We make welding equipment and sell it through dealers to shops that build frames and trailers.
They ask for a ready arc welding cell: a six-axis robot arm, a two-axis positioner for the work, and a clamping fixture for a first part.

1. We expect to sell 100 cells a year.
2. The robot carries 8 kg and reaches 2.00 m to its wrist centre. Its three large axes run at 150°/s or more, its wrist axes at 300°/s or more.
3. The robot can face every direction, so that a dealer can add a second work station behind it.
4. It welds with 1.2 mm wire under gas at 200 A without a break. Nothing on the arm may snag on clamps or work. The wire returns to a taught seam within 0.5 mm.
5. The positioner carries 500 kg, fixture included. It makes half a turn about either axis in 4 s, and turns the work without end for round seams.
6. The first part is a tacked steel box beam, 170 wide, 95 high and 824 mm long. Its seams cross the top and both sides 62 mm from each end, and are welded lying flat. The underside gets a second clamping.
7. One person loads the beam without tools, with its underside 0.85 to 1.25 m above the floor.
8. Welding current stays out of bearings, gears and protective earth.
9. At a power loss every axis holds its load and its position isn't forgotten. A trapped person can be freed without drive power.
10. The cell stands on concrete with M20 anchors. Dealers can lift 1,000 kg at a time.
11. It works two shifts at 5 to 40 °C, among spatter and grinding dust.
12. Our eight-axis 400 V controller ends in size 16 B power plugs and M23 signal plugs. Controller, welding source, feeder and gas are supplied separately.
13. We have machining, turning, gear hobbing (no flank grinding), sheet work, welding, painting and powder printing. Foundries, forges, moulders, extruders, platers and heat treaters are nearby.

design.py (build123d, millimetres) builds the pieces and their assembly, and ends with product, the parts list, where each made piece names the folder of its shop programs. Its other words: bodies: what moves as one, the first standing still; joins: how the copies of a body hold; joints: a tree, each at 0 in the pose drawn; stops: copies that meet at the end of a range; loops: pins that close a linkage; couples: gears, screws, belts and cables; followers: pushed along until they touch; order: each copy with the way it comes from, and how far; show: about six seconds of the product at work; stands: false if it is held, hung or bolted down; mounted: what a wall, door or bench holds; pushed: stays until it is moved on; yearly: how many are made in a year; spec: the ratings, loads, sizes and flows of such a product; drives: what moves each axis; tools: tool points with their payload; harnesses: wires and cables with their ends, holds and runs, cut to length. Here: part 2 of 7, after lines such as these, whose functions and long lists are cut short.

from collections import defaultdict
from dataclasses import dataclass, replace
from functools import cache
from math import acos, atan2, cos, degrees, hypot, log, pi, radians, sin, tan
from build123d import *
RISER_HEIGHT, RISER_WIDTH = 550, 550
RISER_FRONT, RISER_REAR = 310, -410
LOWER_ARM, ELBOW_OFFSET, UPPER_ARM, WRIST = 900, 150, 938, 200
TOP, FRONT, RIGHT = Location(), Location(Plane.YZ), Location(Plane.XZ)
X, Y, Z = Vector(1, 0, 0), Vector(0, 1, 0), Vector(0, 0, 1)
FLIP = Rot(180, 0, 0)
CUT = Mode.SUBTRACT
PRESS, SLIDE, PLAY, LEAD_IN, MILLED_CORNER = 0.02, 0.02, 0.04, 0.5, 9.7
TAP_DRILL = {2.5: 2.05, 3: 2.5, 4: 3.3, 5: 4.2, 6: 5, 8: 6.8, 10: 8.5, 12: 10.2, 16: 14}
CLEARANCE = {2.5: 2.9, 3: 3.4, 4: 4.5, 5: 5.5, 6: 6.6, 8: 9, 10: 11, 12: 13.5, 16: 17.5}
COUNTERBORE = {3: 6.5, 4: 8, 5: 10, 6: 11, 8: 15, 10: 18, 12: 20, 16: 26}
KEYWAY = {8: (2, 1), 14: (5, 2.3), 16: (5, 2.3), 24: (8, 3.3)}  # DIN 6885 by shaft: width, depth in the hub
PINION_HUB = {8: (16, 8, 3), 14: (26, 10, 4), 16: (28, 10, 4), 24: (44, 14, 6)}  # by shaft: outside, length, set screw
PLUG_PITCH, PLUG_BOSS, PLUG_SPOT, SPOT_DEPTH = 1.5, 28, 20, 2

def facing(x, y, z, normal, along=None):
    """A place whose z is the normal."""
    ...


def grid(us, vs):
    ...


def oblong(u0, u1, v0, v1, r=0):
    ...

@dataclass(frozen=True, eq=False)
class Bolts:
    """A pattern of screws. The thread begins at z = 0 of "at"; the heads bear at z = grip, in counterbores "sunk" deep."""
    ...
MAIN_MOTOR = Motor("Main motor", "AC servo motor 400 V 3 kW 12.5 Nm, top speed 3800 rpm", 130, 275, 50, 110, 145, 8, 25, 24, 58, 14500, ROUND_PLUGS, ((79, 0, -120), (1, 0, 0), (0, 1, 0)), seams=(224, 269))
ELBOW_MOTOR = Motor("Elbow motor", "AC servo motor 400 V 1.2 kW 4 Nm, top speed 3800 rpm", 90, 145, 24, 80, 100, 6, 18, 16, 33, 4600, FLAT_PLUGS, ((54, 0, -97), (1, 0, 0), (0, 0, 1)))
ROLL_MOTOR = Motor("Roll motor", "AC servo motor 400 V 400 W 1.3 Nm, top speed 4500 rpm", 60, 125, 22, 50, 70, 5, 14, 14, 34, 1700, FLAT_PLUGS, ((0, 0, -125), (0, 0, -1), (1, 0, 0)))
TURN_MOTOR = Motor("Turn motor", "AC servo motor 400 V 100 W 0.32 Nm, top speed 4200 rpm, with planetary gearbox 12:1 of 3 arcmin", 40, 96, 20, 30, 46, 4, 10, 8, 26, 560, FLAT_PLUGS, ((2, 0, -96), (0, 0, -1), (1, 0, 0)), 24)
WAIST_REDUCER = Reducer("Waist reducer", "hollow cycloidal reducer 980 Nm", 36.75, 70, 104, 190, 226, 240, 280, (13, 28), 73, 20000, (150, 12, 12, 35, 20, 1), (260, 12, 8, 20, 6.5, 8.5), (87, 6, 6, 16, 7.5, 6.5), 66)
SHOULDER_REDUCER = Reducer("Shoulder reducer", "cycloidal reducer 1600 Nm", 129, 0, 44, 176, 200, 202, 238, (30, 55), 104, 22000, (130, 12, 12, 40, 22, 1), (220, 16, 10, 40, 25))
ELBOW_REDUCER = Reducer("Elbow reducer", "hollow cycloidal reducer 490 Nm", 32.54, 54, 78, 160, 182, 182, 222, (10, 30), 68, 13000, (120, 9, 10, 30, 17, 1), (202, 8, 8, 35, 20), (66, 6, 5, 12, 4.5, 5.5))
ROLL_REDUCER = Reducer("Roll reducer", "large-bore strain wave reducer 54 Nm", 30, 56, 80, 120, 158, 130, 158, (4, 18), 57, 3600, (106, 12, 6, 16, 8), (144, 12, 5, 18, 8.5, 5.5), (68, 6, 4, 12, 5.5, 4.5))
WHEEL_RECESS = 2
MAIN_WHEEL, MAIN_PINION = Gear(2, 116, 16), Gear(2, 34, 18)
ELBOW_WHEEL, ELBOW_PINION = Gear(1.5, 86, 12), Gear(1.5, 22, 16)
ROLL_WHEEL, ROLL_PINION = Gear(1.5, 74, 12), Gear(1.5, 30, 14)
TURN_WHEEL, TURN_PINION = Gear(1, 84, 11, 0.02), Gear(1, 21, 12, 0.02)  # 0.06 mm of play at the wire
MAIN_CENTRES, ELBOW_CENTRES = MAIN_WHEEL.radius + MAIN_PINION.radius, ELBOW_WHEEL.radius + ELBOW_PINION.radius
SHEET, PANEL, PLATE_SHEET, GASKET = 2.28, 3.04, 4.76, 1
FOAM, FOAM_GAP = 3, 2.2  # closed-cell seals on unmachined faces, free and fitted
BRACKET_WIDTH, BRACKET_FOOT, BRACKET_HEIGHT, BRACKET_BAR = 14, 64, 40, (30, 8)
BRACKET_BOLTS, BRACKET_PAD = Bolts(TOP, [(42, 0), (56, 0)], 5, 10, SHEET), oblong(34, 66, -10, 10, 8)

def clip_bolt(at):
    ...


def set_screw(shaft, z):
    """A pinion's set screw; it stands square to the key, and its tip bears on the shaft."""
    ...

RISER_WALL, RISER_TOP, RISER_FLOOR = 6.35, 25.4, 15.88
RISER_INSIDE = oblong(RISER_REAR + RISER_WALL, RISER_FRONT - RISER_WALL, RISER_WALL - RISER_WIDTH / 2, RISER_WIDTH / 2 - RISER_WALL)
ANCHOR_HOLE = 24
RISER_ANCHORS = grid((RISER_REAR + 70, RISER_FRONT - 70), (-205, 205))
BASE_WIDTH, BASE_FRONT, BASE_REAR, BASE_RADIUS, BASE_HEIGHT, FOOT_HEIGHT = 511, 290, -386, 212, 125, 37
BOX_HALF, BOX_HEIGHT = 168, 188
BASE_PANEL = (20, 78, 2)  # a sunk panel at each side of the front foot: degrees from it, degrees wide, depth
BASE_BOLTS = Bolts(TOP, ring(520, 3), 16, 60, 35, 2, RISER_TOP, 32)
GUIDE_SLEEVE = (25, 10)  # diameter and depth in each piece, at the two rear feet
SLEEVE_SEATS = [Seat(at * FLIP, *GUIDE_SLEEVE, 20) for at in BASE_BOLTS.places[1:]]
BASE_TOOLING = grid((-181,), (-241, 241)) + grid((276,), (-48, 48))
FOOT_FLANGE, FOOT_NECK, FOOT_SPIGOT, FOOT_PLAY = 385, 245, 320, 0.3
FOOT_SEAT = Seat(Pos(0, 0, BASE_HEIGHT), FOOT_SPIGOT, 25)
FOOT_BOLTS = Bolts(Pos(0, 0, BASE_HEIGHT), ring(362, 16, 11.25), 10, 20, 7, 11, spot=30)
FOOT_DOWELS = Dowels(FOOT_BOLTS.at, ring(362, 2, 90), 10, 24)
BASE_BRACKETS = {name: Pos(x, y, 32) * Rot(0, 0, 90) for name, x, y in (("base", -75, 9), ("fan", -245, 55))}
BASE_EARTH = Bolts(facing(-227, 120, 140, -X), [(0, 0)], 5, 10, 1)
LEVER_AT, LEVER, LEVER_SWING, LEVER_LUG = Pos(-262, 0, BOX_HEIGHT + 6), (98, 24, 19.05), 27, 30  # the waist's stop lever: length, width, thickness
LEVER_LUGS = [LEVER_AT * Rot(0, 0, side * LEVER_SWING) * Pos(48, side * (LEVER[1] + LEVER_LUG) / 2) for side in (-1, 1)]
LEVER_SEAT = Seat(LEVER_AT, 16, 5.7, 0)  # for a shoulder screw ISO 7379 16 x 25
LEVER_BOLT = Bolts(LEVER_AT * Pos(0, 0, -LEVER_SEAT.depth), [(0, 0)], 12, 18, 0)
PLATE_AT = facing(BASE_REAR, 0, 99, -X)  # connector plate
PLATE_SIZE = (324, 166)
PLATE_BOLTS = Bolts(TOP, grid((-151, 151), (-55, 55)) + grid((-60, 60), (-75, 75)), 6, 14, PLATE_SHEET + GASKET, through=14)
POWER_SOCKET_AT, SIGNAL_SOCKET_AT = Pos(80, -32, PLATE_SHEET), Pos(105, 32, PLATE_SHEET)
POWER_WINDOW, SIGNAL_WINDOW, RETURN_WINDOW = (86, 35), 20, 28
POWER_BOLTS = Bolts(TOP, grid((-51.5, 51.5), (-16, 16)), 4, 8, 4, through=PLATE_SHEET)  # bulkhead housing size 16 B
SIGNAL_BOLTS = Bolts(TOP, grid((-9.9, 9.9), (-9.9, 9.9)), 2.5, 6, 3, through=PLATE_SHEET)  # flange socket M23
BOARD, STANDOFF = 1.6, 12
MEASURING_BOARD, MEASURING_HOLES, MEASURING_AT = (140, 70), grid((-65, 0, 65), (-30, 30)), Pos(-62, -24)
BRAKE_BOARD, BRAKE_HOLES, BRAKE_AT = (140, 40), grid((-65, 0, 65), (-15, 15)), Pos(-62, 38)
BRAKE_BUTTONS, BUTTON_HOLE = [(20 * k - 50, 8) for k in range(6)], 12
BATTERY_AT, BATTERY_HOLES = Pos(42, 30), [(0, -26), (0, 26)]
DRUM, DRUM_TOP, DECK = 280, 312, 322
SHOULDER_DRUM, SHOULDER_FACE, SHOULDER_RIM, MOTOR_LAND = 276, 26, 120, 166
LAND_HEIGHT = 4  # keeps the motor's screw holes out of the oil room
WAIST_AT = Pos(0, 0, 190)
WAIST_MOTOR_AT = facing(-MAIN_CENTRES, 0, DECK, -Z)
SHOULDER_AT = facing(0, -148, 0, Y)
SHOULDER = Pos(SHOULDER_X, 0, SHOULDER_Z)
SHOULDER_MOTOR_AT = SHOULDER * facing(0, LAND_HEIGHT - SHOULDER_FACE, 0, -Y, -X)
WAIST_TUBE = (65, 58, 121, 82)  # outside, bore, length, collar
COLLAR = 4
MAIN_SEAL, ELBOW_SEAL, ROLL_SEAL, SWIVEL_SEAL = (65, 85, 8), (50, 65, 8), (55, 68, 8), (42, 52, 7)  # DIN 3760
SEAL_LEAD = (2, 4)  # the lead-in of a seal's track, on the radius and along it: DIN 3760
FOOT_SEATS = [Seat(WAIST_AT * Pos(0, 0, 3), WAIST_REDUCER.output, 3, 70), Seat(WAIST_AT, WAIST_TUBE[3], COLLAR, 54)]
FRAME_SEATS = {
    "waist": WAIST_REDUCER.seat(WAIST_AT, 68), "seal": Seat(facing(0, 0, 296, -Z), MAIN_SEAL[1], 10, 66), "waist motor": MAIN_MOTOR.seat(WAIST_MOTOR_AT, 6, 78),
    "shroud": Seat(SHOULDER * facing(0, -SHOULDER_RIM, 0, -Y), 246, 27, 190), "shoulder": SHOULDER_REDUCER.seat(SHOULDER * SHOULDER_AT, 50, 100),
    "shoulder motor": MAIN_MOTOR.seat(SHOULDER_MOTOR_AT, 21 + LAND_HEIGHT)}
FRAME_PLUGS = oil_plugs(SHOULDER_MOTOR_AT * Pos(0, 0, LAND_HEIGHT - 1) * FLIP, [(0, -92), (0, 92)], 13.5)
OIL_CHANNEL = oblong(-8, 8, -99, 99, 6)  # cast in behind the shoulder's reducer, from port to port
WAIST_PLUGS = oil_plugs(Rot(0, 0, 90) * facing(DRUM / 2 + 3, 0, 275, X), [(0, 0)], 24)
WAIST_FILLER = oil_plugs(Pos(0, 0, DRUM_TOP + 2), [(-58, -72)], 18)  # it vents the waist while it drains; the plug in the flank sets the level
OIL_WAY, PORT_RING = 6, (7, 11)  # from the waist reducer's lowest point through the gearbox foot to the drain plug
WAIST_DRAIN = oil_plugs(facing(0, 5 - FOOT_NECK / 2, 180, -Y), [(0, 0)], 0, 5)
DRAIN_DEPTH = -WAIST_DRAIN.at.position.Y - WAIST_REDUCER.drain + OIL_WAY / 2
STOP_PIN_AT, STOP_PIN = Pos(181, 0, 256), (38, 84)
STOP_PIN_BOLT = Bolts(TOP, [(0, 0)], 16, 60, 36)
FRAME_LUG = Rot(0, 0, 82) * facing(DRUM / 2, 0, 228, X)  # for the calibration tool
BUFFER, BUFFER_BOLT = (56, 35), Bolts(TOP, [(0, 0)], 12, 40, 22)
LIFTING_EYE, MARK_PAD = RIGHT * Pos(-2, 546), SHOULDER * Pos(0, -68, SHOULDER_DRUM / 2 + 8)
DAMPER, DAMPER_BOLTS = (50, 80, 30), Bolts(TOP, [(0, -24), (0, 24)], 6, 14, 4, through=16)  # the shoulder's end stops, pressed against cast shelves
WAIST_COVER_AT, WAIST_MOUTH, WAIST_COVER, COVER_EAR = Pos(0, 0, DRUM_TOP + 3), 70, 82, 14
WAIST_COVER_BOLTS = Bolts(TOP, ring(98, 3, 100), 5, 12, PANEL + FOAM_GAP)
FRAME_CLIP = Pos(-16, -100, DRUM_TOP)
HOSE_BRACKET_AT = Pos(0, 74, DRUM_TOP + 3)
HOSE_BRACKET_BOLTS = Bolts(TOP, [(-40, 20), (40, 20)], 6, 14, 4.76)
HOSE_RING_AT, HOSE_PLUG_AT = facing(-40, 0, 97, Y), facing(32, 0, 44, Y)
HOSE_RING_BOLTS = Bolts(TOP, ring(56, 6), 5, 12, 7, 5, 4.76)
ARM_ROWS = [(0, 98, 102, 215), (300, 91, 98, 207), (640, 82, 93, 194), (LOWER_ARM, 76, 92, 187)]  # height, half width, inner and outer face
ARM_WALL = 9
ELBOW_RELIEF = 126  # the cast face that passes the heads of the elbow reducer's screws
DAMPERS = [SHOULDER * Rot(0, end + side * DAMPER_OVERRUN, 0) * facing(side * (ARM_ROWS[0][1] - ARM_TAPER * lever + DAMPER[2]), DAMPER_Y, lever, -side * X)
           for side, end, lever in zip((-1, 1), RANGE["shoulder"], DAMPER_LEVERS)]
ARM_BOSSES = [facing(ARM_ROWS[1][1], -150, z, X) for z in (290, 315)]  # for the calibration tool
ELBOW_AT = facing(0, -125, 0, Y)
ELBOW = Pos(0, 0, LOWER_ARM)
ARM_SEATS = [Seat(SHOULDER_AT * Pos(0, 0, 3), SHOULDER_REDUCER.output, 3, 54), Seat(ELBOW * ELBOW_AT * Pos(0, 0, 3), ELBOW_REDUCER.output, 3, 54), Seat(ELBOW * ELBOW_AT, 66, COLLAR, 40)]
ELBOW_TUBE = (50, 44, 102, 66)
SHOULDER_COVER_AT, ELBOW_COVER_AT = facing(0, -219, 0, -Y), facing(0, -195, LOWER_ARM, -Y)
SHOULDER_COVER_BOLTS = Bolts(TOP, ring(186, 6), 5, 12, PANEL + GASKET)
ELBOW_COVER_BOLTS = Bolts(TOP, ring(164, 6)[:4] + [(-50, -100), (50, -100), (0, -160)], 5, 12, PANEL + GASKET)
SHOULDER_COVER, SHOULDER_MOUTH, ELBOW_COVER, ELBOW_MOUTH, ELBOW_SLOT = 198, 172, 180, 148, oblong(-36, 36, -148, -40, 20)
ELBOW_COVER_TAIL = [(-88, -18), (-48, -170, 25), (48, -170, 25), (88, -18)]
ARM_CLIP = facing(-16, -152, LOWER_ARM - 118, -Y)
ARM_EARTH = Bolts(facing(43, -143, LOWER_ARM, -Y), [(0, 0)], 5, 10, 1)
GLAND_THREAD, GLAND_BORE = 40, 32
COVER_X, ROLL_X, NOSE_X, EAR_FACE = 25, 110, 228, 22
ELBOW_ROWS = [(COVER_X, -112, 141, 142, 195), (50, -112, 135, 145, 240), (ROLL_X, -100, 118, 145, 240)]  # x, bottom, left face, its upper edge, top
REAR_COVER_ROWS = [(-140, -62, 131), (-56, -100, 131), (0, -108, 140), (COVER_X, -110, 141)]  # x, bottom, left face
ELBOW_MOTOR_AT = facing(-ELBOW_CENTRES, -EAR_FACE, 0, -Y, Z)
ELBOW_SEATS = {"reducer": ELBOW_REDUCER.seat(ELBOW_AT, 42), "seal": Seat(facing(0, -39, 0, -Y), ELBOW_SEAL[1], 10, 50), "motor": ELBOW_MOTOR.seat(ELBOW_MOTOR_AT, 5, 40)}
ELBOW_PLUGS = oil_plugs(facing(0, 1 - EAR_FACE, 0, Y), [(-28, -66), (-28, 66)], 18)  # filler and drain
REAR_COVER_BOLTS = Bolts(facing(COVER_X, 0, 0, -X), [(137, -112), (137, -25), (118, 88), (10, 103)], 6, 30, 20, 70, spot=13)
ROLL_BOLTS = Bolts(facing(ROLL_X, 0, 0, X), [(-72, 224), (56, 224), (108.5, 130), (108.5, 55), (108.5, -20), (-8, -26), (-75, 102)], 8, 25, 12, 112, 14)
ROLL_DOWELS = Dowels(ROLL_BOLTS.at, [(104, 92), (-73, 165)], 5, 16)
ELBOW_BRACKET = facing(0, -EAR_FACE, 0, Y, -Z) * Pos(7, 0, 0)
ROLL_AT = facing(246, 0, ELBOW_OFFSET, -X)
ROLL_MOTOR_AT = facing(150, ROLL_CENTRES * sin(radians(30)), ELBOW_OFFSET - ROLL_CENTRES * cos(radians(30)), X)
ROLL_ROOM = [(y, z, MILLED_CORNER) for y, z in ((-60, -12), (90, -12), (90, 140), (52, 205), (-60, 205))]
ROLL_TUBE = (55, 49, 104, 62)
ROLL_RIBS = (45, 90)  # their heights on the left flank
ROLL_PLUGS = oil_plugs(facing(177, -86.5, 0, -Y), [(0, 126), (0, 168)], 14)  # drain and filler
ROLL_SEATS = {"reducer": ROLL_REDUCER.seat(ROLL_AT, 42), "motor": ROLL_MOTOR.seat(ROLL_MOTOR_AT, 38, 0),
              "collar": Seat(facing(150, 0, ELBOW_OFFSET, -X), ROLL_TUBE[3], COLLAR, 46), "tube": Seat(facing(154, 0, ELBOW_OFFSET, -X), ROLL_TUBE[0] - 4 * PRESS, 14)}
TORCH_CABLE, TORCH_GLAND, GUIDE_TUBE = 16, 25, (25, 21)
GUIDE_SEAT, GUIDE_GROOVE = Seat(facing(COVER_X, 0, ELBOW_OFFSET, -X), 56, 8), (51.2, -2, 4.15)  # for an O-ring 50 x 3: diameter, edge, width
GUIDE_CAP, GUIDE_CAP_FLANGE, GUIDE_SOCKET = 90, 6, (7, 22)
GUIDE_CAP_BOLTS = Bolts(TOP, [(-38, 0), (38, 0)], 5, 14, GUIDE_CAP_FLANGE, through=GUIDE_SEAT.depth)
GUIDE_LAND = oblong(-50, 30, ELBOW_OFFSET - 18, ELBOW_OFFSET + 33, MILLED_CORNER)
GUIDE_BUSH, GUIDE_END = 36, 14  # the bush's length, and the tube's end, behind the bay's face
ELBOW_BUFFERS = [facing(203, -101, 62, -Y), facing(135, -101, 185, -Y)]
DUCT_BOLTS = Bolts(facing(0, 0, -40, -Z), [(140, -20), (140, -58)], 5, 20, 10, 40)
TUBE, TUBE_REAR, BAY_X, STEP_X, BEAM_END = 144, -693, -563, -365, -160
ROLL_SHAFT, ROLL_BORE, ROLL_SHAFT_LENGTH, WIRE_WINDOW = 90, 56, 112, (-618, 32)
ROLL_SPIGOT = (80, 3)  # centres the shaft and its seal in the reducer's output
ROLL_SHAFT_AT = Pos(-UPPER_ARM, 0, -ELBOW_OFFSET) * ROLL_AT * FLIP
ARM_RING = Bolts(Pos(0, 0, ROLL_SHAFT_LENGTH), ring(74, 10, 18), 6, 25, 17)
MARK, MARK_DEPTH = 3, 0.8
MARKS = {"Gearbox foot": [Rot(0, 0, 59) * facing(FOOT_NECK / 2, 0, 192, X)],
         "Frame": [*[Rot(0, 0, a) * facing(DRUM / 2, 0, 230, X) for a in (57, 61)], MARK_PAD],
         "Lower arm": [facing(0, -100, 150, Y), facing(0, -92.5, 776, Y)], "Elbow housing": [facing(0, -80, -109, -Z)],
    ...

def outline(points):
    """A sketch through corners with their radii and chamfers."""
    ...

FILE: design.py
def pad(shape, at, start, end, mode=Mode.ADD):
    """Extrudes a sketch, or a list of corners, along the normal of "at"."""
    sketch = outline(shape) if isinstance(shape, list) else shape
    extrude(at * Pos(0, 0, start) * sketch, end - start, dir=Plane(at).z_dir, mode=mode)


def drum(d, at, start, end, mode=Mode.ADD):
    """A cylinder along the normal of one place, or of each in a list."""
    with Locations(*[a * Pos(0, 0, (start + end) / 2) for a in (at if isinstance(at, list) else [at])]):
        Cylinder(d / 2, abs(end - start), mode=mode)


def spin(profile, at=TOP, mode=Mode.ADD):
    """Revolves corners (radius, height) about the normal of "at"."""
    revolve(at * RIGHT * outline(profile), Axis(at.position, Plane(at).z_dir), mode=mode)


def blend(sections, at, mode=Mode.ADD):
    """Lofts through (height, corners) sections."""
    loft([at * Pos(0, 0, height) * outline(points) for height, points in sections], ruled=True, mode=mode)


def seam(points, at, width, depth):
    """A groove all round a body of this section."""
    section = outline(points)
    pad(offset(section, 1, mode=Mode.PRIVATE) - offset(section, -depth, mode=Mode.PRIVATE), at, -width / 2, width / 2, CUT)


def tap_holes(*patterns):
    for bolts in patterns:
        drum(bolts.m, bolts.places, -bolts.thread, 0, CUT)
        if not bolts.through:
            drum(TAP_DRILL[bolts.m], bolts.places, -bolts.hole, 0, CUT)


def screw_holes(*patterns):
    for bolts in patterns:
        drum(CLEARANCE[bolts.m], bolts.places, 0, bolts.grip, CUT)
        if bolts.sunk:
            drum(bolts.spot or COUNTERBORE[bolts.m], bolts.places, bolts.grip, bolts.grip + bolts.sunk, CUT)
        if bolts.kind == "ISO10642":
            with Locations(*[a * Pos(0, 0, bolts.grip - 0.56 * bolts.m) for a in bolts.places]):
                Cone(0, 1.12 * bolts.m, 1.12 * bolts.m, mode=CUT)


def plug_bosses(*patterns, root=8):
    for plugs in patterns:
        drum(PLUG_BOSS, plugs.places, -root, plugs.sunk)


def plug_ports(*patterns):
    tap_holes(*patterns)
    for plugs in patterns:
        drum(plugs.spot, plugs.places, 0, plugs.sunk, CUT)


def dowel_holes(pins, at=TOP):
    drum(pins.d, [at * spot for spot in pins.places], -pins.depth, pins.depth, CUT)


def drill_marks(piece):
    for at in MARKS[piece]:
        spin([(0, 0.5), (MARK / 2, 0.5), (MARK / 2, -MARK_DEPTH), (0, -MARK_DEPTH - MARK / 2 / tan(radians(59)))], at, CUT)


def bore_seats(seats, stock=0):
    """Bores with their lead-ins; in a raw casting they are smaller by the stock."""
    for seat in seats:
        r, depth = seat.d / 2 - stock, seat.depth - (0 if seat.floor is None else stock)
        if stock:
            drum(2 * r, seat.at, -depth, stock + 0.5, CUT)
        else:
            spin([(0, -depth), (r, -depth), (r, -seat.lead), (r + seat.lead, 0), (0, 0)], seat.at, CUT)


def flank(radius, module, teeth, backlash, spiral=0):
    """Root, middle and tip of an involute flank of 20 degrees, as (radius, half the tooth's angle); angle and module hold square to the tooth."""
    base = radius * cos(atan2(tan(radians(20)), cos(radians(spiral))))
    involute = lambda r: tan(acos(base / r)) - acos(base / r)
    half = lambda r: pi / (2 * teeth) - backlash / (2 * radius) + involute(radius) - involute(max(r, base))
    return [(r, half(r)) for r in (radius - 1.25 * module, max(base, radius - module), radius, radius + module)]


def cut_teeth(gear, start):
    """Cuts the gaps of a spur gear; a tooth stands on +x."""
    steps = flank(gear.radius, gear.module, gear.teeth, gear.backlash)
    near = [(r * cos(a), r * sin(a)) for r, a in steps]
    far = [(r * cos(2 * pi / gear.teeth - a), r * sin(2 * pi / gear.teeth - a)) for r, a in steps]
    outside = ((gear.tip + 1) * cos(pi / gear.teeth), (gear.tip + 1) * sin(pi / gear.teeth))
    with BuildSketch() as gap:
        with BuildLine():
            Polyline(near[1], near[0], far[0], far[1])
            ThreePointArc(*near[1:])
            ThreePointArc(*far[1:])
            Polyline(near[3], outside, far[3])
        make_face()
    extrude([Pos(0, 0, start) * Rot(0, 0, 360 * k / gear.teeth) * gap.face() for k in range(gear.teeth)], gear.width, dir=Z, mode=CUT)


def cut_keyway(shaft, start, end):
    width, depth = KEYWAY[shaft]
    pad(oblong(0, shaft / 2 + depth, -width / 2, width / 2), TOP, start, end, CUT)


def turned(profile):
    with BuildPart() as piece:
        spin(profile)
    return piece.part


def sleeve(bore, outside, start, end):
    return turned(oblong(bore / 2, outside / 2, start, end))


# ---------------------------------------------------------------- riser

def make_riser_wall():
    with BuildPart() as wall:
        pad(oblong(-RISER_WIDTH / 2, RISER_WIDTH / 2, 0, RISER_HEIGHT), TOP, 0, RISER_WALL)
    return wall.part


def make_riser_side():
    with BuildPart() as wall:
        pad(oblong(RISER_REAR + RISER_WALL, RISER_FRONT - RISER_WALL, 0, RISER_HEIGHT), TOP, 0, RISER_WALL)
        pad(oblong(RISER_REAR + 200, RISER_FRONT - 200, 70, 200, 60), TOP, 0, RISER_WALL, CUT)  # hand hole for the anchors
    return wall.part


def make_riser_floor():
    with BuildPart() as floor:
        pad(RISER_INSIDE, TOP, 0, RISER_FLOOR)
        pad(oblong(RISER_REAR + 130, RISER_FRONT - 130, -150, 150, 50), TOP, 0, RISER_FLOOR, CUT)
        drum(ANCHOR_HOLE, [Pos(*p) for p in RISER_ANCHORS], 0, RISER_FLOOR, CUT)
    return floor.part


def make_riser_top():
    with BuildPart() as top:
        pad(RISER_INSIDE, TOP, -RISER_TOP, 0)
        tap_holes(BASE_BOLTS)
        for place in BASE_BOLTS.places[1:]:
            spin([(0, 0), (GUIDE_SLEEVE[0] / 2, 0), (GUIDE_SLEEVE[0] / 2, -5), (0, -5 - GUIDE_SLEEVE[0] / 2 / tan(radians(59)))], place, CUT)
    return top.part


GUIDE_SLEEVE_PROFILE = [(8.5, -5.5), (GUIDE_SLEEVE[0] / 2 - PLAY / 2, -5.5, -1), (GUIDE_SLEEVE[0] / 2 - PLAY / 2, GUIDE_SLEEVE[1], -1), (8.5, GUIDE_SLEEVE[1])]


def make_guide_sleeve():
    return turned(GUIDE_SLEEVE_PROFILE)


# ---------------------------------------------------------------- base

def base_casting(stock=0):
    rear_x, half = BASE_BOLTS.points[1][0], BASE_WIDTH / 2
    with BuildPart() as base:
        spin([(0, 10), (BASE_RADIUS + 2, 10), (BASE_RADIUS, 97, 12), (FOOT_FLANGE / 2, BASE_HEIGHT), (FOOT_FLANGE / 2, BASE_HEIGHT + stock), (0, BASE_HEIGHT + stock)])
        start, arc, depth = BASE_PANEL
        panel = outline([(BASE_RADIUS + 2 - depth, 17), (BASE_RADIUS + 4, 14), (BASE_RADIUS + 4, 96), (BASE_RADIUS - depth, 91)])
        for angle in (start, -start - arc):
            revolve(Rot(0, 0, angle) * RIGHT * panel, Axis.Z, arc, mode=CUT)
        pad([(-BOX_HALF, 10), (BOX_HALF, 10), (BOX_HALF, BOX_HEIGHT, 28), (-BOX_HALF, BOX_HEIGHT, 28)], FRONT, BASE_REAR - stock, -207)
        pad([(-BOX_HALF, 10), (BOX_HALF, 10), (BOX_HALF, 106, 20), (-BOX_HALF, 106, 20)], FRONT, -210, -100)
        pad([(180, -62), (BASE_FRONT, -62, 16), (BASE_FRONT, 62, 16), (180, 62)], TOP, 10, FOOT_HEIGHT)
        pad(oblong(rear_x - 64, rear_x + 64, -half, half, 16), TOP, 10, FOOT_HEIGHT)
        drum(58, BASE_BOLTS.places, -stock, 12)
        for side in (-1, 1):  # two ribs on each foot
            pad([(180, 30), (262, 30), (262, 40), (194, 121), (180, 121)], RIGHT, side * 30, side * 44)
            pad([(-234, 30), (234, 30), (234, 40), (170, 100), (-170, 100), (-234, 40)], FRONT, rear_x + side * 28, rear_x + side * 40)
        spin([(0, 18), (BASE_RADIUS - 7, 18, 8), (BASE_RADIUS - 9, 100, 16), (0, 100)], mode=CUT)
        pad(oblong(8 - BOX_HALF, BOX_HALF - 8, 18, BOX_HEIGHT - 8, 20), FRONT, BASE_REAR + 14, -215, CUT)
        pad(oblong(8 - BOX_HALF, BOX_HALF - 8, 18, 98, 20), FRONT, -220, -100, CUT)
        pad(oblong(-140, 140, -65, 65, 10), PLATE_AT, -20, 5, CUT)
        for at in BASE_BRACKETS.values():
            pad(BRACKET_PAD, at, -16, 0)
        drum(20, BASE_EARTH.at, -14, 0)
        drum(36, LEVER_AT, -36, stock)
        drum(LEVER_LUG, LEVER_LUGS, -8, LEVER[2])
        for side, lug in zip((-1, 1), LEVER_LUGS):  # two ribs back each lug
            for angle, length in ((50, 56), (150, 140)):
                pad(oblong(0, length, -5, 5, 4), lug * Rot(0, 0, side * angle), -8, LEVER[2])
        bore_seats([FOOT_SEAT], stock)
    return base.part


def make_base():
    with BuildPart() as base:
        add(base_casting())
        screw_holes(BASE_BOLTS)
        bore_seats([*SLEEVE_SEATS, LEVER_SEAT])
        drum(9, [Pos(*p) for p in BASE_TOOLING], 0, FOOT_HEIGHT, CUT)
        dowel_holes(FOOT_DOWELS)
        tap_holes(FOOT_BOLTS, LEVER_BOLT, BASE_EARTH, PLATE_BOLTS.on(PLATE_AT), *map(BRACKET_BOLTS.on, BASE_BRACKETS.values()))
    return base.part


def gearbox_foot_casting(stock=0):
    under, neck = BASE_HEIGHT - stock, FOOT_NECK / 2
    spigot = (FOOT_SPIGOT - FOOT_PLAY) / 2 + stock
    with BuildPart() as foot:
        spin([(29, 169), (neck - 12, 169, 10), (neck - 10, 128, 10), (148, 128, 3), (150, 119), (spigot, 119), (spigot, under), (FOOT_FLANGE / 2, under), (FOOT_FLANGE / 2, 143, 2),
              (neck, 143, 8), (neck, 201), (116, 201), (116, 193), (29, 193)])
        for k in range(16):
            pad([(neck - 3, 141), (neck + 16, 141), (neck + 16, 146), (neck + 4, 160), (neck - 3, 160)], Rot(0, 0, 22.5 * k) * RIGHT, -5, 5)
        pad(oblong(FOOT_FLANGE / 2 - 1, FOOT_FLANGE, -40, 40), TOP, 110, 150, CUT)  # flat for the gate
        bore_seats(FOOT_SEATS, stock)
    return foot.part


def make_gearbox_foot():
    with BuildPart() as foot:
        add(gearbox_foot_casting())
        screw_holes(FOOT_BOLTS, WAIST_REDUCER.output_bolts.on(WAIST_AT))
        drum(FOOT_DOWELS.d, FOOT_DOWELS.places, 0, 18, CUT)
        plug_ports(WAIST_DRAIN)
        drum(WAIST_DRAIN.m - PLUG_PITCH, WAIST_DRAIN.at, -DRAIN_DEPTH, 0, CUT)
        drum(OIL_WAY, WAIST_AT * Pos(0, -WAIST_REDUCER.drain), -10, 0, CUT)
        drill_marks("Gearbox foot")
    return foot.part


STANDOFF_PLACES = [at * Pos(*p) for at, holes in ((MEASURING_AT, MEASURING_HOLES), (BRAKE_AT, BRAKE_HOLES), (BATTERY_AT, BATTERY_HOLES)) for p in holes]
PLATE_OUTLINE = oblong(-PLATE_SIZE[0] / 2, PLATE_SIZE[0] / 2, -PLATE_SIZE[1] / 2, PLATE_SIZE[1] / 2, 22)


def socket_windows(power, signal, wall):
    pad(oblong(-POWER_WINDOW[0] / 2, POWER_WINDOW[0] / 2, -POWER_WINDOW[1] / 2, POWER_WINDOW[1] / 2, 3), power, -wall, 0, CUT)
    drum(SIGNAL_WINDOW, signal, -wall, 0, CUT)


def make_connector_plate():
    with BuildPart() as plate:
        pad(PLATE_OUTLINE, TOP, 0, PLATE_SHEET)
        screw_holes(PLATE_BOLTS)
        socket_windows(POWER_SOCKET_AT, SIGNAL_SOCKET_AT, PLATE_SHEET)
        tap_holes(POWER_BOLTS.on(POWER_SOCKET_AT), SIGNAL_BOLTS.on(SIGNAL_SOCKET_AT))
        drum(4.2, STANDOFF_PLACES, 0, PLATE_SHEET, CUT)
        drum(BUTTON_HOLE, [BRAKE_AT * Pos(*p) for p in BRAKE_BUTTONS], 0, PLATE_SHEET, CUT)  # the plate guards the sunk brake release buttons
    return plate.part


def make_plate_gasket():
    with BuildPart() as gasket:
        pad(PLATE_OUTLINE, TOP, 0, GASKET)
        pad(oblong(-140, 140, -65, 65, 10), TOP, 0, GASKET, CUT)
        screw_holes(PLATE_BOLTS)
    return gasket.part


def bare_board(size, holes):
    with BuildPart() as board:
        pad(oblong(-size[0] / 2, size[0] / 2, -size[1] / 2, size[1] / 2), TOP, 0, BOARD)
        drum(3.2, [Pos(*p) for p in holes], 0, BOARD, CUT)
    return board.part


def make_measuring_board():
    return bare_board(MEASURING_BOARD, MEASURING_HOLES)


def make_brake_board():
    return bare_board(BRAKE_BOARD, BRAKE_HOLES)


def angle_section(foot, height, t, r):
    """A sheet bent to an L, heel at the origin."""
    return [(0, 0, r + t), (foot, 0), (foot, t), (t, t, r), (t, height), (0, height)]


def make_cable_bracket():
    with BuildPart() as bracket:
        pad(angle_section(BRACKET_FOOT, BRACKET_HEIGHT, SHEET, 3), RIGHT, -BRACKET_WIDTH / 2, BRACKET_WIDTH / 2)
        pad(oblong(-BRACKET_BAR[0] / 2, BRACKET_BAR[0] / 2, BRACKET_HEIGHT - BRACKET_BAR[1], BRACKET_HEIGHT, 2), FRONT, 0, SHEET)
        screw_holes(BRACKET_BOLTS)
    return bracket.part


# ---------------------------------------------------------------- gears and cable tubes

def wheel_profile(gear, bore, hub):
    return [(bore / 2, WHEEL_RECESS), (hub / 2, WHEEL_RECESS), (hub / 2, 0, -LEAD_IN), (gear.tip, 0), (gear.tip, gear.width), (bore / 2, gear.width, -LEAD_IN)]


def wheel(gear, reducer):
    with BuildPart() as piece:
        spin(wheel_profile(gear, reducer.bore, reducer.hub))
        screw_holes(reducer.wheel_bolts)
        cut_teeth(gear, 0)
    return piece.part


def pinion_profile(gear, motor):
    bore, (hub, length, _) = (motor.shaft + SLIDE) / 2, PINION_HUB[motor.shaft]
    return [(bore, -length, -LEAD_IN), (hub / 2, -length, -LEAD_IN), (hub / 2, 0), (gear.tip, 0), (gear.tip, gear.width), (bore, gear.width, -LEAD_IN)]


def pinion_screw(motor):
    return set_screw(motor.shaft, -PINION_HUB[motor.shaft][1] / 2)


def pinion(gear, motor):
    with BuildPart() as piece:
        spin(pinion_profile(gear, motor))
        cut_keyway(motor.shaft, -PINION_HUB[motor.shaft][1], gear.width)
        tap_holes(pinion_screw(motor))
        cut_teeth(gear, 0)
    return piece.part


def make_main_wheel():
    return wheel(MAIN_WHEEL, WAIST_REDUCER)


def make_elbow_wheel():
    return wheel(ELBOW_WHEEL, ELBOW_REDUCER)


def make_roll_wheel():
    return wheel(ROLL_WHEEL, ROLL_REDUCER)


def make_main_pinion():
    return pinion(MAIN_PINION, MAIN_MOTOR)


def make_elbow_pinion():
    return pinion(ELBOW_PINION, ELBOW_MOTOR)


def make_roll_pinion():
    return pinion(ROLL_PINION, ROLL_MOTOR)


def make_turn_pinion():
    return pinion(TURN_PINION, TURN_MOTOR)


def tube_profile(sizes, collar=COLLAR):
    outside, bore, length, rim = sizes
    return [(bore / 2, -collar, -0.8), (rim / 2 - 0.1, -collar), (rim / 2 - 0.1, 0), (outside / 2, 0), (outside / 2, length - SEAL_LEAD[1]),
            (outside / 2 - SEAL_LEAD[0], length), (bore / 2, length, -LEAD_IN)]


def make_waist_tube():
    return turned(tube_profile(WAIST_TUBE))


def make_elbow_tube():
    return turned(tube_profile(ELBOW_TUBE))


def make_roll_tube():
    return turned(tube_profile(ROLL_TUBE))


# ---------------------------------------------------------------- frame

@cache
def waist_cover_outline():
    with BuildSketch() as face:
        Circle(WAIST_COVER / 2)
        for u, v in WAIST_COVER_BOLTS.points:
            SlotCenterPoint((u / 2, v / 2), (u, v), COVER_EAR)
    return face.sketch


def frame_casting(stock=0):
    axis, r, under = SHOULDER * RIGHT, SHOULDER_DRUM / 2, FRAME_SEATS["waist"].at.position.Z
    motor = -MAIN_CENTRES
    with BuildPart() as frame:
        spin([(0, under - stock), (DRUM / 2, under - stock), (DRUM / 2, 290, 6), (116, DRUM_TOP, 6), (0, DRUM_TOP)])
        blend([(252, oblong(motor - 46, -90, -48, 48, 30)), (276, oblong(motor - 68, -70, -68, 68, 24)), (DECK + stock, oblong(motor - 68, -70, -68, 68, 24))], TOP)
        spin([(0, SHOULDER_FACE), (r - 26, SHOULDER_FACE), (r - 26, SHOULDER_FACE + 2), (r - 8, SHOULDER_FACE + 5, 6), (r, 62, 20), (r, SHOULDER_RIM + stock), (0, SHOULDER_RIM + stock)], axis)
        pad([(100, 250), (225, 272, 25), (240, 345, 40), (278, 410), (50, 410), (36, 350, 30), (20, 305), (100, 305)], RIGHT, 34, 86)  # web under the shoulder
        pad([(90, 246), (214, 270, 16), (222, 338, 12), (64, 338, 8), (52, 305), (90, 305)], RIGHT, -68, 40)  # nose
        pad(oblong(148, 206, -30, 54, 14), TOP, 292, 345, CUT)
        pad(oblong(72, 136, -22, 54, 14), TOP, DRUM_TOP + 1, 345, CUT)
        pad([(146, 276, 6), (212, 286, 10), (216, 316, 6), (146, 301, 6)], RIGHT, 50, 95, CUT)
        drum(2 * r - 52, axis, SHOULDER_FACE, -75, CUT)  # room for the motor's flange and the drain plug
        drum(MOTOR_LAND - 3, axis, SHOULDER_FACE - LAND_HEIGHT - stock, 40)
        pad([(-42, 490), (-42, 586, 34), (110, 586), (110, 500), (20, 440)], RIGHT, 38, 56)  # lifting eye
        pad(oblong(-18, 18, -22, 22, 17), LIFTING_EYE, 30, 60, CUT)
        drum(44, STOP_PIN_AT, -stock, 34)
        shelf = DAMPER_BOLTS.through
        for at in DAMPERS:
            pad(oblong(-DAMPER[0] / 2 - 3, 70, -DAMPER[1] / 2, DAMPER[1] / 2, 3), at, -shelf, 0)
            pad([(-DAMPER[0] / 2, -shelf), (70, -shelf), (70, -shelf - 44), (30, -shelf - 44)], at * RIGHT, -9, 9)  # rib under the shelf
            pad(oblong(-40, DAMPER[0] / 2 + 1.5, -DAMPER[1] / 2 - 1.5, DAMPER[1] / 2 + 1.5, 3), at, 0, DAMPER[2], CUT)
        plug_bosses(FRAME_PLUGS, WAIST_PLUGS, WAIST_FILLER)
        pad(oblong(-18, 18, -16, 16, 5), MARK_PAD, -16, 0)
        drum(18, FRAME_LUG, -4, 5)
        pad(waist_cover_outline(), WAIST_COVER_AT, -6, 0)
        pad(oblong(-52, 52, 8, 32, 8), HOSE_BRACKET_AT, -8, 0)
        spin([(0, 280), (116, 280), (116, 287), (108, 296), (0, 296)], mode=CUT)  # gear room
        drum(WAIST_MOUTH, TOP, 290, DECK + 5, CUT)
        pad(OIL_CHANNEL, FRAME_PLUGS.at, -FRAME_PLUGS.through - 6 - stock, -FRAME_PLUGS.through, CUT)
        drum(80, WAIST_MOTOR_AT, -5, 61, CUT)
        bore_seats(FRAME_SEATS.values(), stock)
    return frame.part


SHOULDER_MOTOR_BOLTS = MAIN_MOTOR.bolts.on(SHOULDER_MOTOR_AT)
FRAME_TAPS = (WAIST_COVER_BOLTS.on(WAIST_COVER_AT), clip_bolt(FRAME_CLIP), HOSE_BRACKET_BOLTS.on(HOSE_BRACKET_AT), *map(DAMPER_BOLTS.on, DAMPERS))


def make_frame():
    with BuildPart() as frame:
        add(frame_casting())
        tap_holes(WAIST_REDUCER.case_bolts.on(WAIST_AT), MAIN_MOTOR.bolts.on(WAIST_MOTOR_AT), SHOULDER_REDUCER.case_bolts.on(SHOULDER * SHOULDER_AT), SHOULDER_MOTOR_BOLTS)
        plug_ports(FRAME_PLUGS, WAIST_PLUGS, WAIST_FILLER)
        screw_holes(STOP_PIN_BOLT.on(STOP_PIN_AT))
        tap_holes(*FRAME_TAPS)
        drill_marks("Frame")
    return frame.part


def make_waist_cover():
    """Shuts the waist's bore, and carries the gland that turns the harness with the frame."""
    with BuildPart() as cover:
        pad(waist_cover_outline(), TOP, 0, PANEL)
        drum(GLAND_THREAD + 0.3, TOP, 0, PANEL, CUT)
        screw_holes(WAIST_COVER_BOLTS)
    return cover.part


def make_waist_gasket():
    with BuildPart() as gasket:
        pad(waist_cover_outline(), TOP, 0, FOAM)
        drum(WAIST_MOUTH - 4, TOP, 0, FOAM, CUT)
        screw_holes(WAIST_COVER_BOLTS)
    return gasket.part


STOP_PIN_PROFILE = [(0, 0), (0, -STOP_PIN[1]), (STOP_PIN[0] / 2, -STOP_PIN[1], -1.5), (STOP_PIN[0] / 2, 0, -LEAD_IN)]


def make_stop_pin():
    """It swings the stop lever against a lug of the base, which halts the waist at 182 degrees either way."""
    with BuildPart() as pin:
        spin(STOP_PIN_PROFILE)
        tap_holes(STOP_PIN_BOLT)
    return pin.part

def make_stop_lever():
    length, width, thickness = LEVER
    with BuildPart() as lever:
        with BuildSketch() as face:
            Circle(20)
            SlotCenterPoint((length / 2, 0), (length, 0), width)
            fillet(face.vertices().filter_by_position(Axis.X, 10, 19), 10)
        extrude(amount=thickness)
        drum(LEVER_SEAT.d, TOP, 0, thickness, CUT)
    return lever.part


HOSE_BRACKET = (4.76, 34, 6)  # sheet, foot, inner radius
HOSE_BRACKET_FACE = [(-60, 14), (60, 14), (60, 72, 20), (4, 72, 6), (-4, 136, 30), (-78, 136, 30), (-78, 50, 10), (-60, 30)]


def make_hose_bracket():
    t, foot, r = HOSE_BRACKET
    with BuildPart() as bracket:
        pad(angle_section(foot + t, 14, t, r), FRONT * Pos(-t, 0), -60, 60)
        pad(HOSE_BRACKET_FACE, RIGHT, 0, t)
        drum(36, [HOSE_RING_AT, HOSE_PLUG_AT], -t, 0, CUT)
        screw_holes(HOSE_BRACKET_BOLTS)
        tap_holes(HOSE_RING_BOLTS.on(HOSE_RING_AT))
    return bracket.part


HOSE_RING_PROFILE = [(18, 0), (37, 0), (37, 12, -2), (18, 12, -LEAD_IN)]


def make_hose_ring():
    with BuildPart() as piece:
        spin(HOSE_RING_PROFILE)
        screw_holes(HOSE_RING_BOLTS)
    return piece.part


# ---------------------------------------------------------------- lower arm

def arm_section(half, inner, outer, wall=0):
    w, a, b, ease = half - wall, -inner - wall, -outer + wall, 0.55 * wall
    side = [(w - 27 + ease, a, 14), (w, a - 20 + ease, 10), (w, b + 18 - ease, 10), (w - 24 + ease, b, 14)]
    return side + [(-u, v, r) for u, v, r in reversed(side)]


def lower_arm_casting(stock=0):
    elbow = ELBOW * RIGHT
    low_face, top_face = -SHOULDER_COVER_AT.position.Y + stock, -ELBOW_COVER_AT.position.Y + stock
    with BuildPart() as arm:
        blend([(z, arm_section(*row)) for z, *row in ARM_ROWS], TOP)
        blend([(z, arm_section(*row, ARM_WALL)) for z, *row in ARM_ROWS], TOP, CUT)
        for axis, d, depth in ((RIGHT, 304, 155), (elbow, 252, ELBOW_RELIEF + ARM_WALL)):  # walls behind the two reliefs
            with BuildPart(mode=Mode.PRIVATE) as bulkhead:
                blend([(z, arm_section(*row, 3)) for z, *row in ARM_ROWS], TOP)
                drum(d, axis, 80, depth, Mode.INTERSECT)
            add(bulkhead.part)
        drum(286, RIGHT, 80, 146, CUT)
        drum(234, elbow, 80, ELBOW_RELIEF, CUT)
        spin([(0, 145), (104, 145, 2), (104, low_face - stock - 10, 6), (99, low_face - stock), (99, low_face), (0, low_face)], RIGHT)
        spin([(0, 122), (92, 122, 2), (93, top_face - stock - 8, 6), (90, top_face - stock), (90, top_face), (0, top_face)], elbow)
        pad(ELBOW_COVER_TAIL, ELBOW_COVER_AT, -18, stock)
        drum(SHOULDER_MOUTH, RIGHT, 171, 230, CUT)
        pad(oblong(-45, 45, 60, 125, 10), RIGHT, 171, 204, CUT)
        drum(ELBOW_MOUTH, elbow, 143, 210, CUT)
        pad(ELBOW_SLOT, elbow, 143, 210, CUT)
        drum(ELBOW_TUBE[1], [RIGHT, elbow], 110, 175, CUT)
        drum(60, RIGHT, 140, 152, CUT)
        drum(22, ARM_CLIP, -23, 0)
        for z, face in ((470, 91), (630, 89)):  # pads for a dress pack
            pad(oblong(-27, 27, z - 38, z + 38, 18), RIGHT, face, face + 8)
        drum(20, ARM_BOSSES, -4, 4)
        pad(oblong(-62, 62, 156, 212, 8), RIGHT, 93, 104)
        drum(34, [RIGHT * Pos(x, 236) for x in (-22, 22)], 92, 104)
        drum(26, [RIGHT * Pos(x, 186) for x in (-40, 40)], 89, 100)
        bore_seats(ARM_SEATS, stock)
    return arm.part


DRESS_HOLES = [Bolts(facing(0, -face, z, Y), [(-x, 0), (x, 0)], 8, 8, 0) for face, x, z in ((92, 22, 236), (89, 40, 186))]


def make_lower_arm():
    with BuildPart() as arm:
        add(lower_arm_casting())
        screw_holes(SHOULDER_REDUCER.output_bolts.on(SHOULDER_AT), ELBOW_REDUCER.output_bolts.on(ELBOW * ELBOW_AT))
        tap_holes(SHOULDER_COVER_BOLTS.on(SHOULDER_COVER_AT), ELBOW_COVER_BOLTS.on(ELBOW_COVER_AT), clip_bolt(ARM_CLIP), ARM_EARTH, *DRESS_HOLES)
        drill_marks("Lower arm")
    return arm.part


def make_shoulder_cover():
    with BuildPart() as cover:
        drum(SHOULDER_COVER, TOP, 0, PANEL)
        drum(GLAND_THREAD + 0.3, TOP, 0, PANEL, CUT)  # for a gland M40 x 1.5
        screw_holes(SHOULDER_COVER_BOLTS)
    return cover.part


def make_shoulder_gasket():
    with BuildPart() as gasket:
        drum(SHOULDER_COVER, TOP, 0, GASKET)
        drum(SHOULDER_MOUTH, TOP, 0, GASKET, CUT)
        screw_holes(SHOULDER_COVER_BOLTS)
    return gasket.part


def make_elbow_gasket():
    with BuildPart() as gasket:
        drum(ELBOW_COVER, TOP, 0, GASKET)
        pad(ELBOW_COVER_TAIL, TOP, 0, GASKET)
        drum(ELBOW_MOUTH, TOP, 0, GASKET, CUT)
        pad(ELBOW_SLOT, TOP, 0, GASKET, CUT)
        screw_holes(ELBOW_COVER_BOLTS)
    return gasket.part


def make_elbow_cover():
    with BuildPart() as cover:
        drum(ELBOW_COVER, TOP, 0, PANEL)
        pad(ELBOW_COVER_TAIL, TOP, 0, PANEL)
        screw_holes(ELBOW_COVER_BOLTS)
    return cover.part


# ---------------------------------------------------------------- elbow

def elbow_section(bottom, left, shoulder, top, wall=0):
    r = 16 - wall
    return [(wall - 86, bottom + wall, r), (left - 38 - wall / 2, bottom + wall, r), (left - wall, bottom + 42 + wall / 2, r), (left - wall, shoulder - wall / 3, r),
            (72 - wall / 2, top - wall, r), (wall - 86, top - wall, r)]


def elbow_housing_casting(stock=0):
    (rear, *first), _, (front, *last) = ELBOW_ROWS
    with BuildPart() as housing:
        blend([(x, elbow_section(*row)) for x, *row in ELBOW_ROWS], FRONT)
        if stock:
            pad(elbow_section(*first), FRONT, rear - stock, rear)
            pad(elbow_section(*last), FRONT, front, front + stock)
            pad(oblong(-100, -8, -130, 210), FRONT, rear - stock, rear, CUT)
            pad(GUIDE_LAND, FRONT, rear - stock, rear)
        blend([(33, elbow_section(-112, 139, 143, 200, 7)), (54, elbow_section(-111, 134, 145, 238, 7)), (front - 14, elbow_section(-103, 122, 145, 240, 7))], FRONT, CUT)
        pad([(-EAR_FACE, -92), (92, -92, 10), (122, -58, 10), (122, 116, 10), (-EAR_FACE, 116)], FRONT, 15, 40, CUT)
        pad([(-60, -12, 12), (92, -12, 12), (92, 140, 12), (55, 205, 12), (-60, 205, 12)], FRONT, 90, 120, CUT)
        drum(30, FRONT * Pos(39, -64), 90, 120, CUT)  # hand hole
        drum(18, REAR_COVER_BOLTS.places, -32, stock)
        drum(218, RIGHT, EAR_FACE, 95 + stock)  # ear round the reducer
        pad([(x, z) for x, z, _ in REAR_COVER_ROWS] + [(COVER_X, 120), (REAR_COVER_ROWS[0][0], 120)], RIGHT, EAR_FACE, EAR_FACE + 10)
        pad(oblong(-47, 47, -47, 47, 10), ELBOW_MOTOR_AT, -stock, 24)
        plug_bosses(ELBOW_PLUGS)
        drum(ELBOW_REDUCER.pilot - 8, RIGHT, 39, 100, CUT)
        drum(54, RIGHT, 10, 45, CUT)
        drum(42, ELBOW_MOTOR_AT, -5, 38, CUT)
        bore_seats([*ELBOW_SEATS.values(), GUIDE_SEAT], stock)
    return housing.part


FEEDER_HOLES = Bolts(Pos(0, 0, ELBOW_ROWS[1][4]), grid((66, 88), (-40, 36)), 6, 10, 0, through=10, kind="ISO4026")  # set screws shut them until a feeder is mounted


def make_elbow_housing():
    with BuildPart() as housing:
        add(elbow_housing_casting())
        tap_holes(ELBOW_REDUCER.case_bolts.on(ELBOW_AT), ELBOW_MOTOR.bolts.on(ELBOW_MOTOR_AT), REAR_COVER_BOLTS, ROLL_BOLTS, BRACKET_BOLTS.on(ELBOW_BRACKET), FEEDER_HOLES)
        tap_holes(GUIDE_CAP_BOLTS.on(GUIDE_SEAT.at))
        plug_ports(ELBOW_PLUGS)
        dowel_holes(ROLL_DOWELS)
        drill_marks("Elbow housing")
    return housing.part


def rear_cover_section(bottom, left, wall=0):
    right, r = -EAR_FACE - 2 * wall, 10 - wall
    knee = min(42, -bottom - 50)
    return [(right, bottom + wall), (left - knee - wall / 2, bottom + wall, r), (left - wall, bottom + knee + wall / 2, r), (left - wall, 138 - wall, r),
            (52 + wall / 2, 138 - wall, r), (30 + wall / 2, 120 - wall, r), (right, 120 - wall)]


def rear_cover_casting(stock=0):
    with BuildPart() as cover:
        blend([(x, rear_cover_section(*row)) for x, *row in REAR_COVER_ROWS], FRONT)
        if stock:
            pad(rear_cover_section(*REAR_COVER_ROWS[-1][1:]), FRONT, COVER_X, COVER_X + stock)
        with BuildPart(mode=Mode.PRIVATE) as room:
            blend([(x + shift, rear_cover_section(*row, 4)) for (x, *row), shift in zip(REAR_COVER_ROWS, (4, 0, 0, 5))], FRONT)
            drum(22, REAR_COVER_BOLTS.places, -6, 95, CUT)
        add(room.part, mode=CUT)
        drum(16, REAR_COVER_BOLTS.places, -stock, REAR_COVER_BOLTS.grip)
        drum(REAR_COVER_BOLTS.spot, REAR_COVER_BOLTS.places, REAR_COVER_BOLTS.grip, REAR_COVER_BOLTS.grip + REAR_COVER_BOLTS.sunk, CUT)
        split(bisect_by=Plane.XZ.offset(EAR_FACE - FOAM_GAP), keep=Keep.BOTTOM)
    return cover.part


def make_rear_cover():
    with BuildPart() as cover:
        add(rear_cover_casting())
        screw_holes(replace(REAR_COVER_BOLTS, sunk=0))
    return cover.part


def make_rear_gasket():
    rim = REAR_COVER_ROWS[-1][1:]
    bolts = REAR_COVER_BOLTS.on(Pos(0, 0, GASKET - COVER_X) * FRONT.inverse())
    with BuildPart() as gasket:
        pad(rear_cover_section(*rim), TOP, 0, GASKET)
        pad(rear_cover_section(*rim, 6), TOP, 0, GASKET, CUT)
        drum(16, bolts.places, 0, GASKET)
        screw_holes(bolts)
    return gasket.part


CAP_SPIGOT, CAP_SOCKET, CAP_CORE = GUIDE_SEAT.d / 2 - PLAY, GUIDE_TUBE[0] / 2 + 0.15, (TORCH_GLAND - PLUG_PITCH) / 2
GUIDE_CAP_PROFILE = [(TORCH_GLAND / 2, GUIDE_CAP_FLANGE), (GUIDE_CAP / 2, GUIDE_CAP_FLANGE, -1), (GUIDE_CAP / 2, 0), (CAP_SPIGOT, 0), (CAP_SPIGOT, -GUIDE_SEAT.depth, -LEAD_IN),
                     (16, -GUIDE_SEAT.depth), (16, -GUIDE_SOCKET[1], -1), (CAP_SOCKET, -GUIDE_SOCKET[1], -LEAD_IN), (CAP_SOCKET, -GUIDE_SOCKET[0]), (CAP_CORE, -GUIDE_SOCKET[0]),
                     (CAP_CORE, -5), (TORCH_GLAND / 2, -5)]  # M25 x 1.5 for the gland
GUIDE_CAP_FLATS = [(GUIDE_SEAT.d + 0.4, -1, GUIDE_CAP_FLANGE, turn) for turn in (-12, 12)]  # they clear the rear cover


def make_guide_cap():
    """Shuts the elbow's rear wall, and carries the guide tube and the torch cable's gland."""
    with BuildPart() as cap:
        spin(GUIDE_CAP_PROFILE)
        cut_relief(*GUIDE_GROOVE)
        for flats in GUIDE_CAP_FLATS:
            cut_flats(*flats)
        screw_holes(GUIDE_CAP_BOLTS)
    return cap.part


GUIDE_TUBE_ENDS = (COVER_X - UPPER_ARM - BAY_X + GUIDE_END + 1, -GUIDE_SOCKET[0])


def make_guide_tube():
    return sleeve(GUIDE_TUBE[1], GUIDE_TUBE[0], *GUIDE_TUBE_ENDS)


def roll_housing_casting(stock=0):
    block = lambda step: [(-86, -40, 12), (118 - step, -40, 12), (118 - step, 145, 16), (72 - step, 240, 16), (-86, 240, 16)]
    nose = lambda half, bottom: [(-half, bottom, 20), (half, bottom, 20), (half, 190, 20), (40, 150 + half, 20), (-40, 150 + half, 20), (-half, 190, 20)]
    with BuildPart() as housing:
        pad(block(0), FRONT, ROLL_X - stock, 124)
        blend([(124, block(5)), (168, block(9))], FRONT)
        blend([(168, nose(85, 2)), (NOSE_X, nose(83, 18))], FRONT)
        if stock:
            pad(nose(83, 18), FRONT, NOSE_X, NOSE_X + stock)
        for z in ROLL_RIBS:
            pad(oblong(80, 88, z - 6, z + 6, 2), FRONT, 168, NOSE_X - 3)
        drum(40, ELBOW_BUFFERS, -32, stock)
        plug_bosses(ROLL_PLUGS)
        drum(16, ROLL_PLUGS.places, -55, -ROLL_PLUGS.through, CUT)
        pad(ROLL_ROOM, FRONT, 100, ROLL_MOTOR_AT.position.X - stock, CUT)
        drum(ROLL_REDUCER.pilot - 8, FRONT * Pos(0, ELBOW_OFFSET), 166, 240, CUT)
        pad(oblong(172, 216, -56, 68, 12), TOP, -10, 46, CUT)
        bore_seats(ROLL_SEATS.values(), stock)
    return housing.part


def make_roll_housing():
    with BuildPart() as housing:
        add(roll_housing_casting())
        screw_holes(ROLL_BOLTS)
        dowel_holes(ROLL_DOWELS)
        tap_holes(ROLL_REDUCER.case_bolts.on(ROLL_AT), ROLL_MOTOR.bolts.on(ROLL_MOTOR_AT), DUCT_BOLTS, *[BUFFER_BOLT.on(at) for at in ELBOW_BUFFERS])
        plug_ports(ROLL_PLUGS)
        drill_marks("Roll housing")
    return housing.part


def make_duct_cover():
    """Closes the hand hole under the roll housing."""
    with BuildPart() as cover:
        pad([(ROLL_X, -40), (ROLL_X, -88), (155, -78, 40), (204, -36, 30), (208, 6), (169, -2), (169, -40)], RIGHT, -72, -6)
        pad(oblong(100, 128, -76, -46, 4), RIGHT, -66, -12, CUT)
        pad(oblong(160, 194, -34, -8, 4), RIGHT, -66, -12, CUT)
        screw_holes(DUCT_BOLTS)
    return cover.part


# ---------------------------------------------------------------- upper arm

ROLL_SHAFT_PROFILE = [(ROLL_SEAL[1] / 2, -ROLL_SPIGOT[1], -LEAD_IN), ((ROLL_SPIGOT[0] - PLAY) / 2, -ROLL_SPIGOT[1], -LEAD_IN), ((ROLL_SPIGOT[0] - PLAY) / 2, 0), (60, 0, -LEAD_IN), (60, 8, -LEAD_IN),
                      ((ROLL_SHAFT - PLAY) / 2, 8), ((ROLL_SHAFT - PLAY) / 2, ROLL_SHAFT_LENGTH, -1), (ROLL_BORE / 2, ROLL_SHAFT_LENGTH, -1), (ROLL_BORE / 2, ROLL_SEAL[2] - ROLL_SPIGOT[1]),
                      (ROLL_SEAL[1] / 2, ROLL_SEAL[2] - ROLL_SPIGOT[1])]
SHAFT_WINDOW_AT = facing(-ROLL_SHAFT / 2, 0, WIRE_WINDOW[0] - ROLL_SHAFT_AT.position.X, -X)


def make_roll_shaft():
    with BuildPart() as shaft:
        spin(ROLL_SHAFT_PROFILE)
        screw_holes(ROLL_REDUCER.output_bolts.on(FLIP))
        tap_holes(ARM_RING)
        drum(WIRE_WINDOW[1], SHAFT_WINDOW_AT, -25, 1, CUT)
    return shaft.part


def make_window_liner():
    """Rounds the roll shaft's window for the wrist's wires."""
    r = WIRE_WINDOW[1] / 2 - 0.15
    with BuildPart() as liner:
        spin(oblong(r, r + 2.5, -5, 0))
        drum(ROLL_SHAFT, SHAFT_WINDOW_AT.inverse(), 0, ROLL_SHAFT_LENGTH, CUT)  # the collar sits on the shaft like a saddle
        spin([(r, 0), (r + 2.5, 0), (r + 2.5, 2, 1), (r - 5, 2, 6), (r - 5, -16, 8), (r - 1.2, -22), (r, -22)])
        drum(ROLL_BORE - 2, SHAFT_WINDOW_AT.inverse(), 0, ROLL_SHAFT_LENGTH, CUT)
    return liner.part


BUSH_RING_Z = -GUIDE_END - 10


def make_guide_bush():
    """Turns with the roll shaft on the guide tube's end, shuts the bore with an O-ring, and leads the torch cable out over a trumpet."""
    outside, bearing, mouth = ROLL_BORE / 2 - 0.15, GUIDE_TUBE[0] / 2 + 0.15, GUIDE_TUBE[1] / 2
    shaft_end = ROLL_SHAFT_AT.position.X + ROLL_SHAFT_LENGTH - BAY_X
    with BuildPart() as bush:
        spin([(mouth, 0, 12), (outside - 2.5, 0, 1), (outside - 2.5, shaft_end), (outside, shaft_end), (outside, -GUIDE_BUSH, -1), (bearing, -GUIDE_BUSH, -6), (bearing, -GUIDE_END), (mouth, -GUIDE_END)])
        drum(GUIDE_TUBE[0] + 4.8, TOP, BUSH_RING_Z - 2, BUSH_RING_Z + 2, CUT)
    return bush.part


def beam_section(inner, outer, half, crown, wall=0):
    return [(-inner - wall, wall - half, 12 - wall), (-inner - wall, half - wall, 12 - wall), (wall - outer, half - wall, max(crown - wall, 0)), (wall - outer, wall - half, max(crown - wall, 0))]


def side_outline(rear=0, front=0, inset=0, r=16):
    """The side cover's outline, drawn in at its ends and edges."""
    return [(rear - 684, inset - 72, r), (STEP_X - 2 - front, inset - 60, r), (STEP_X - 2 - front, 60 - inset, r), (rear - 684, 72 - inset, r)]
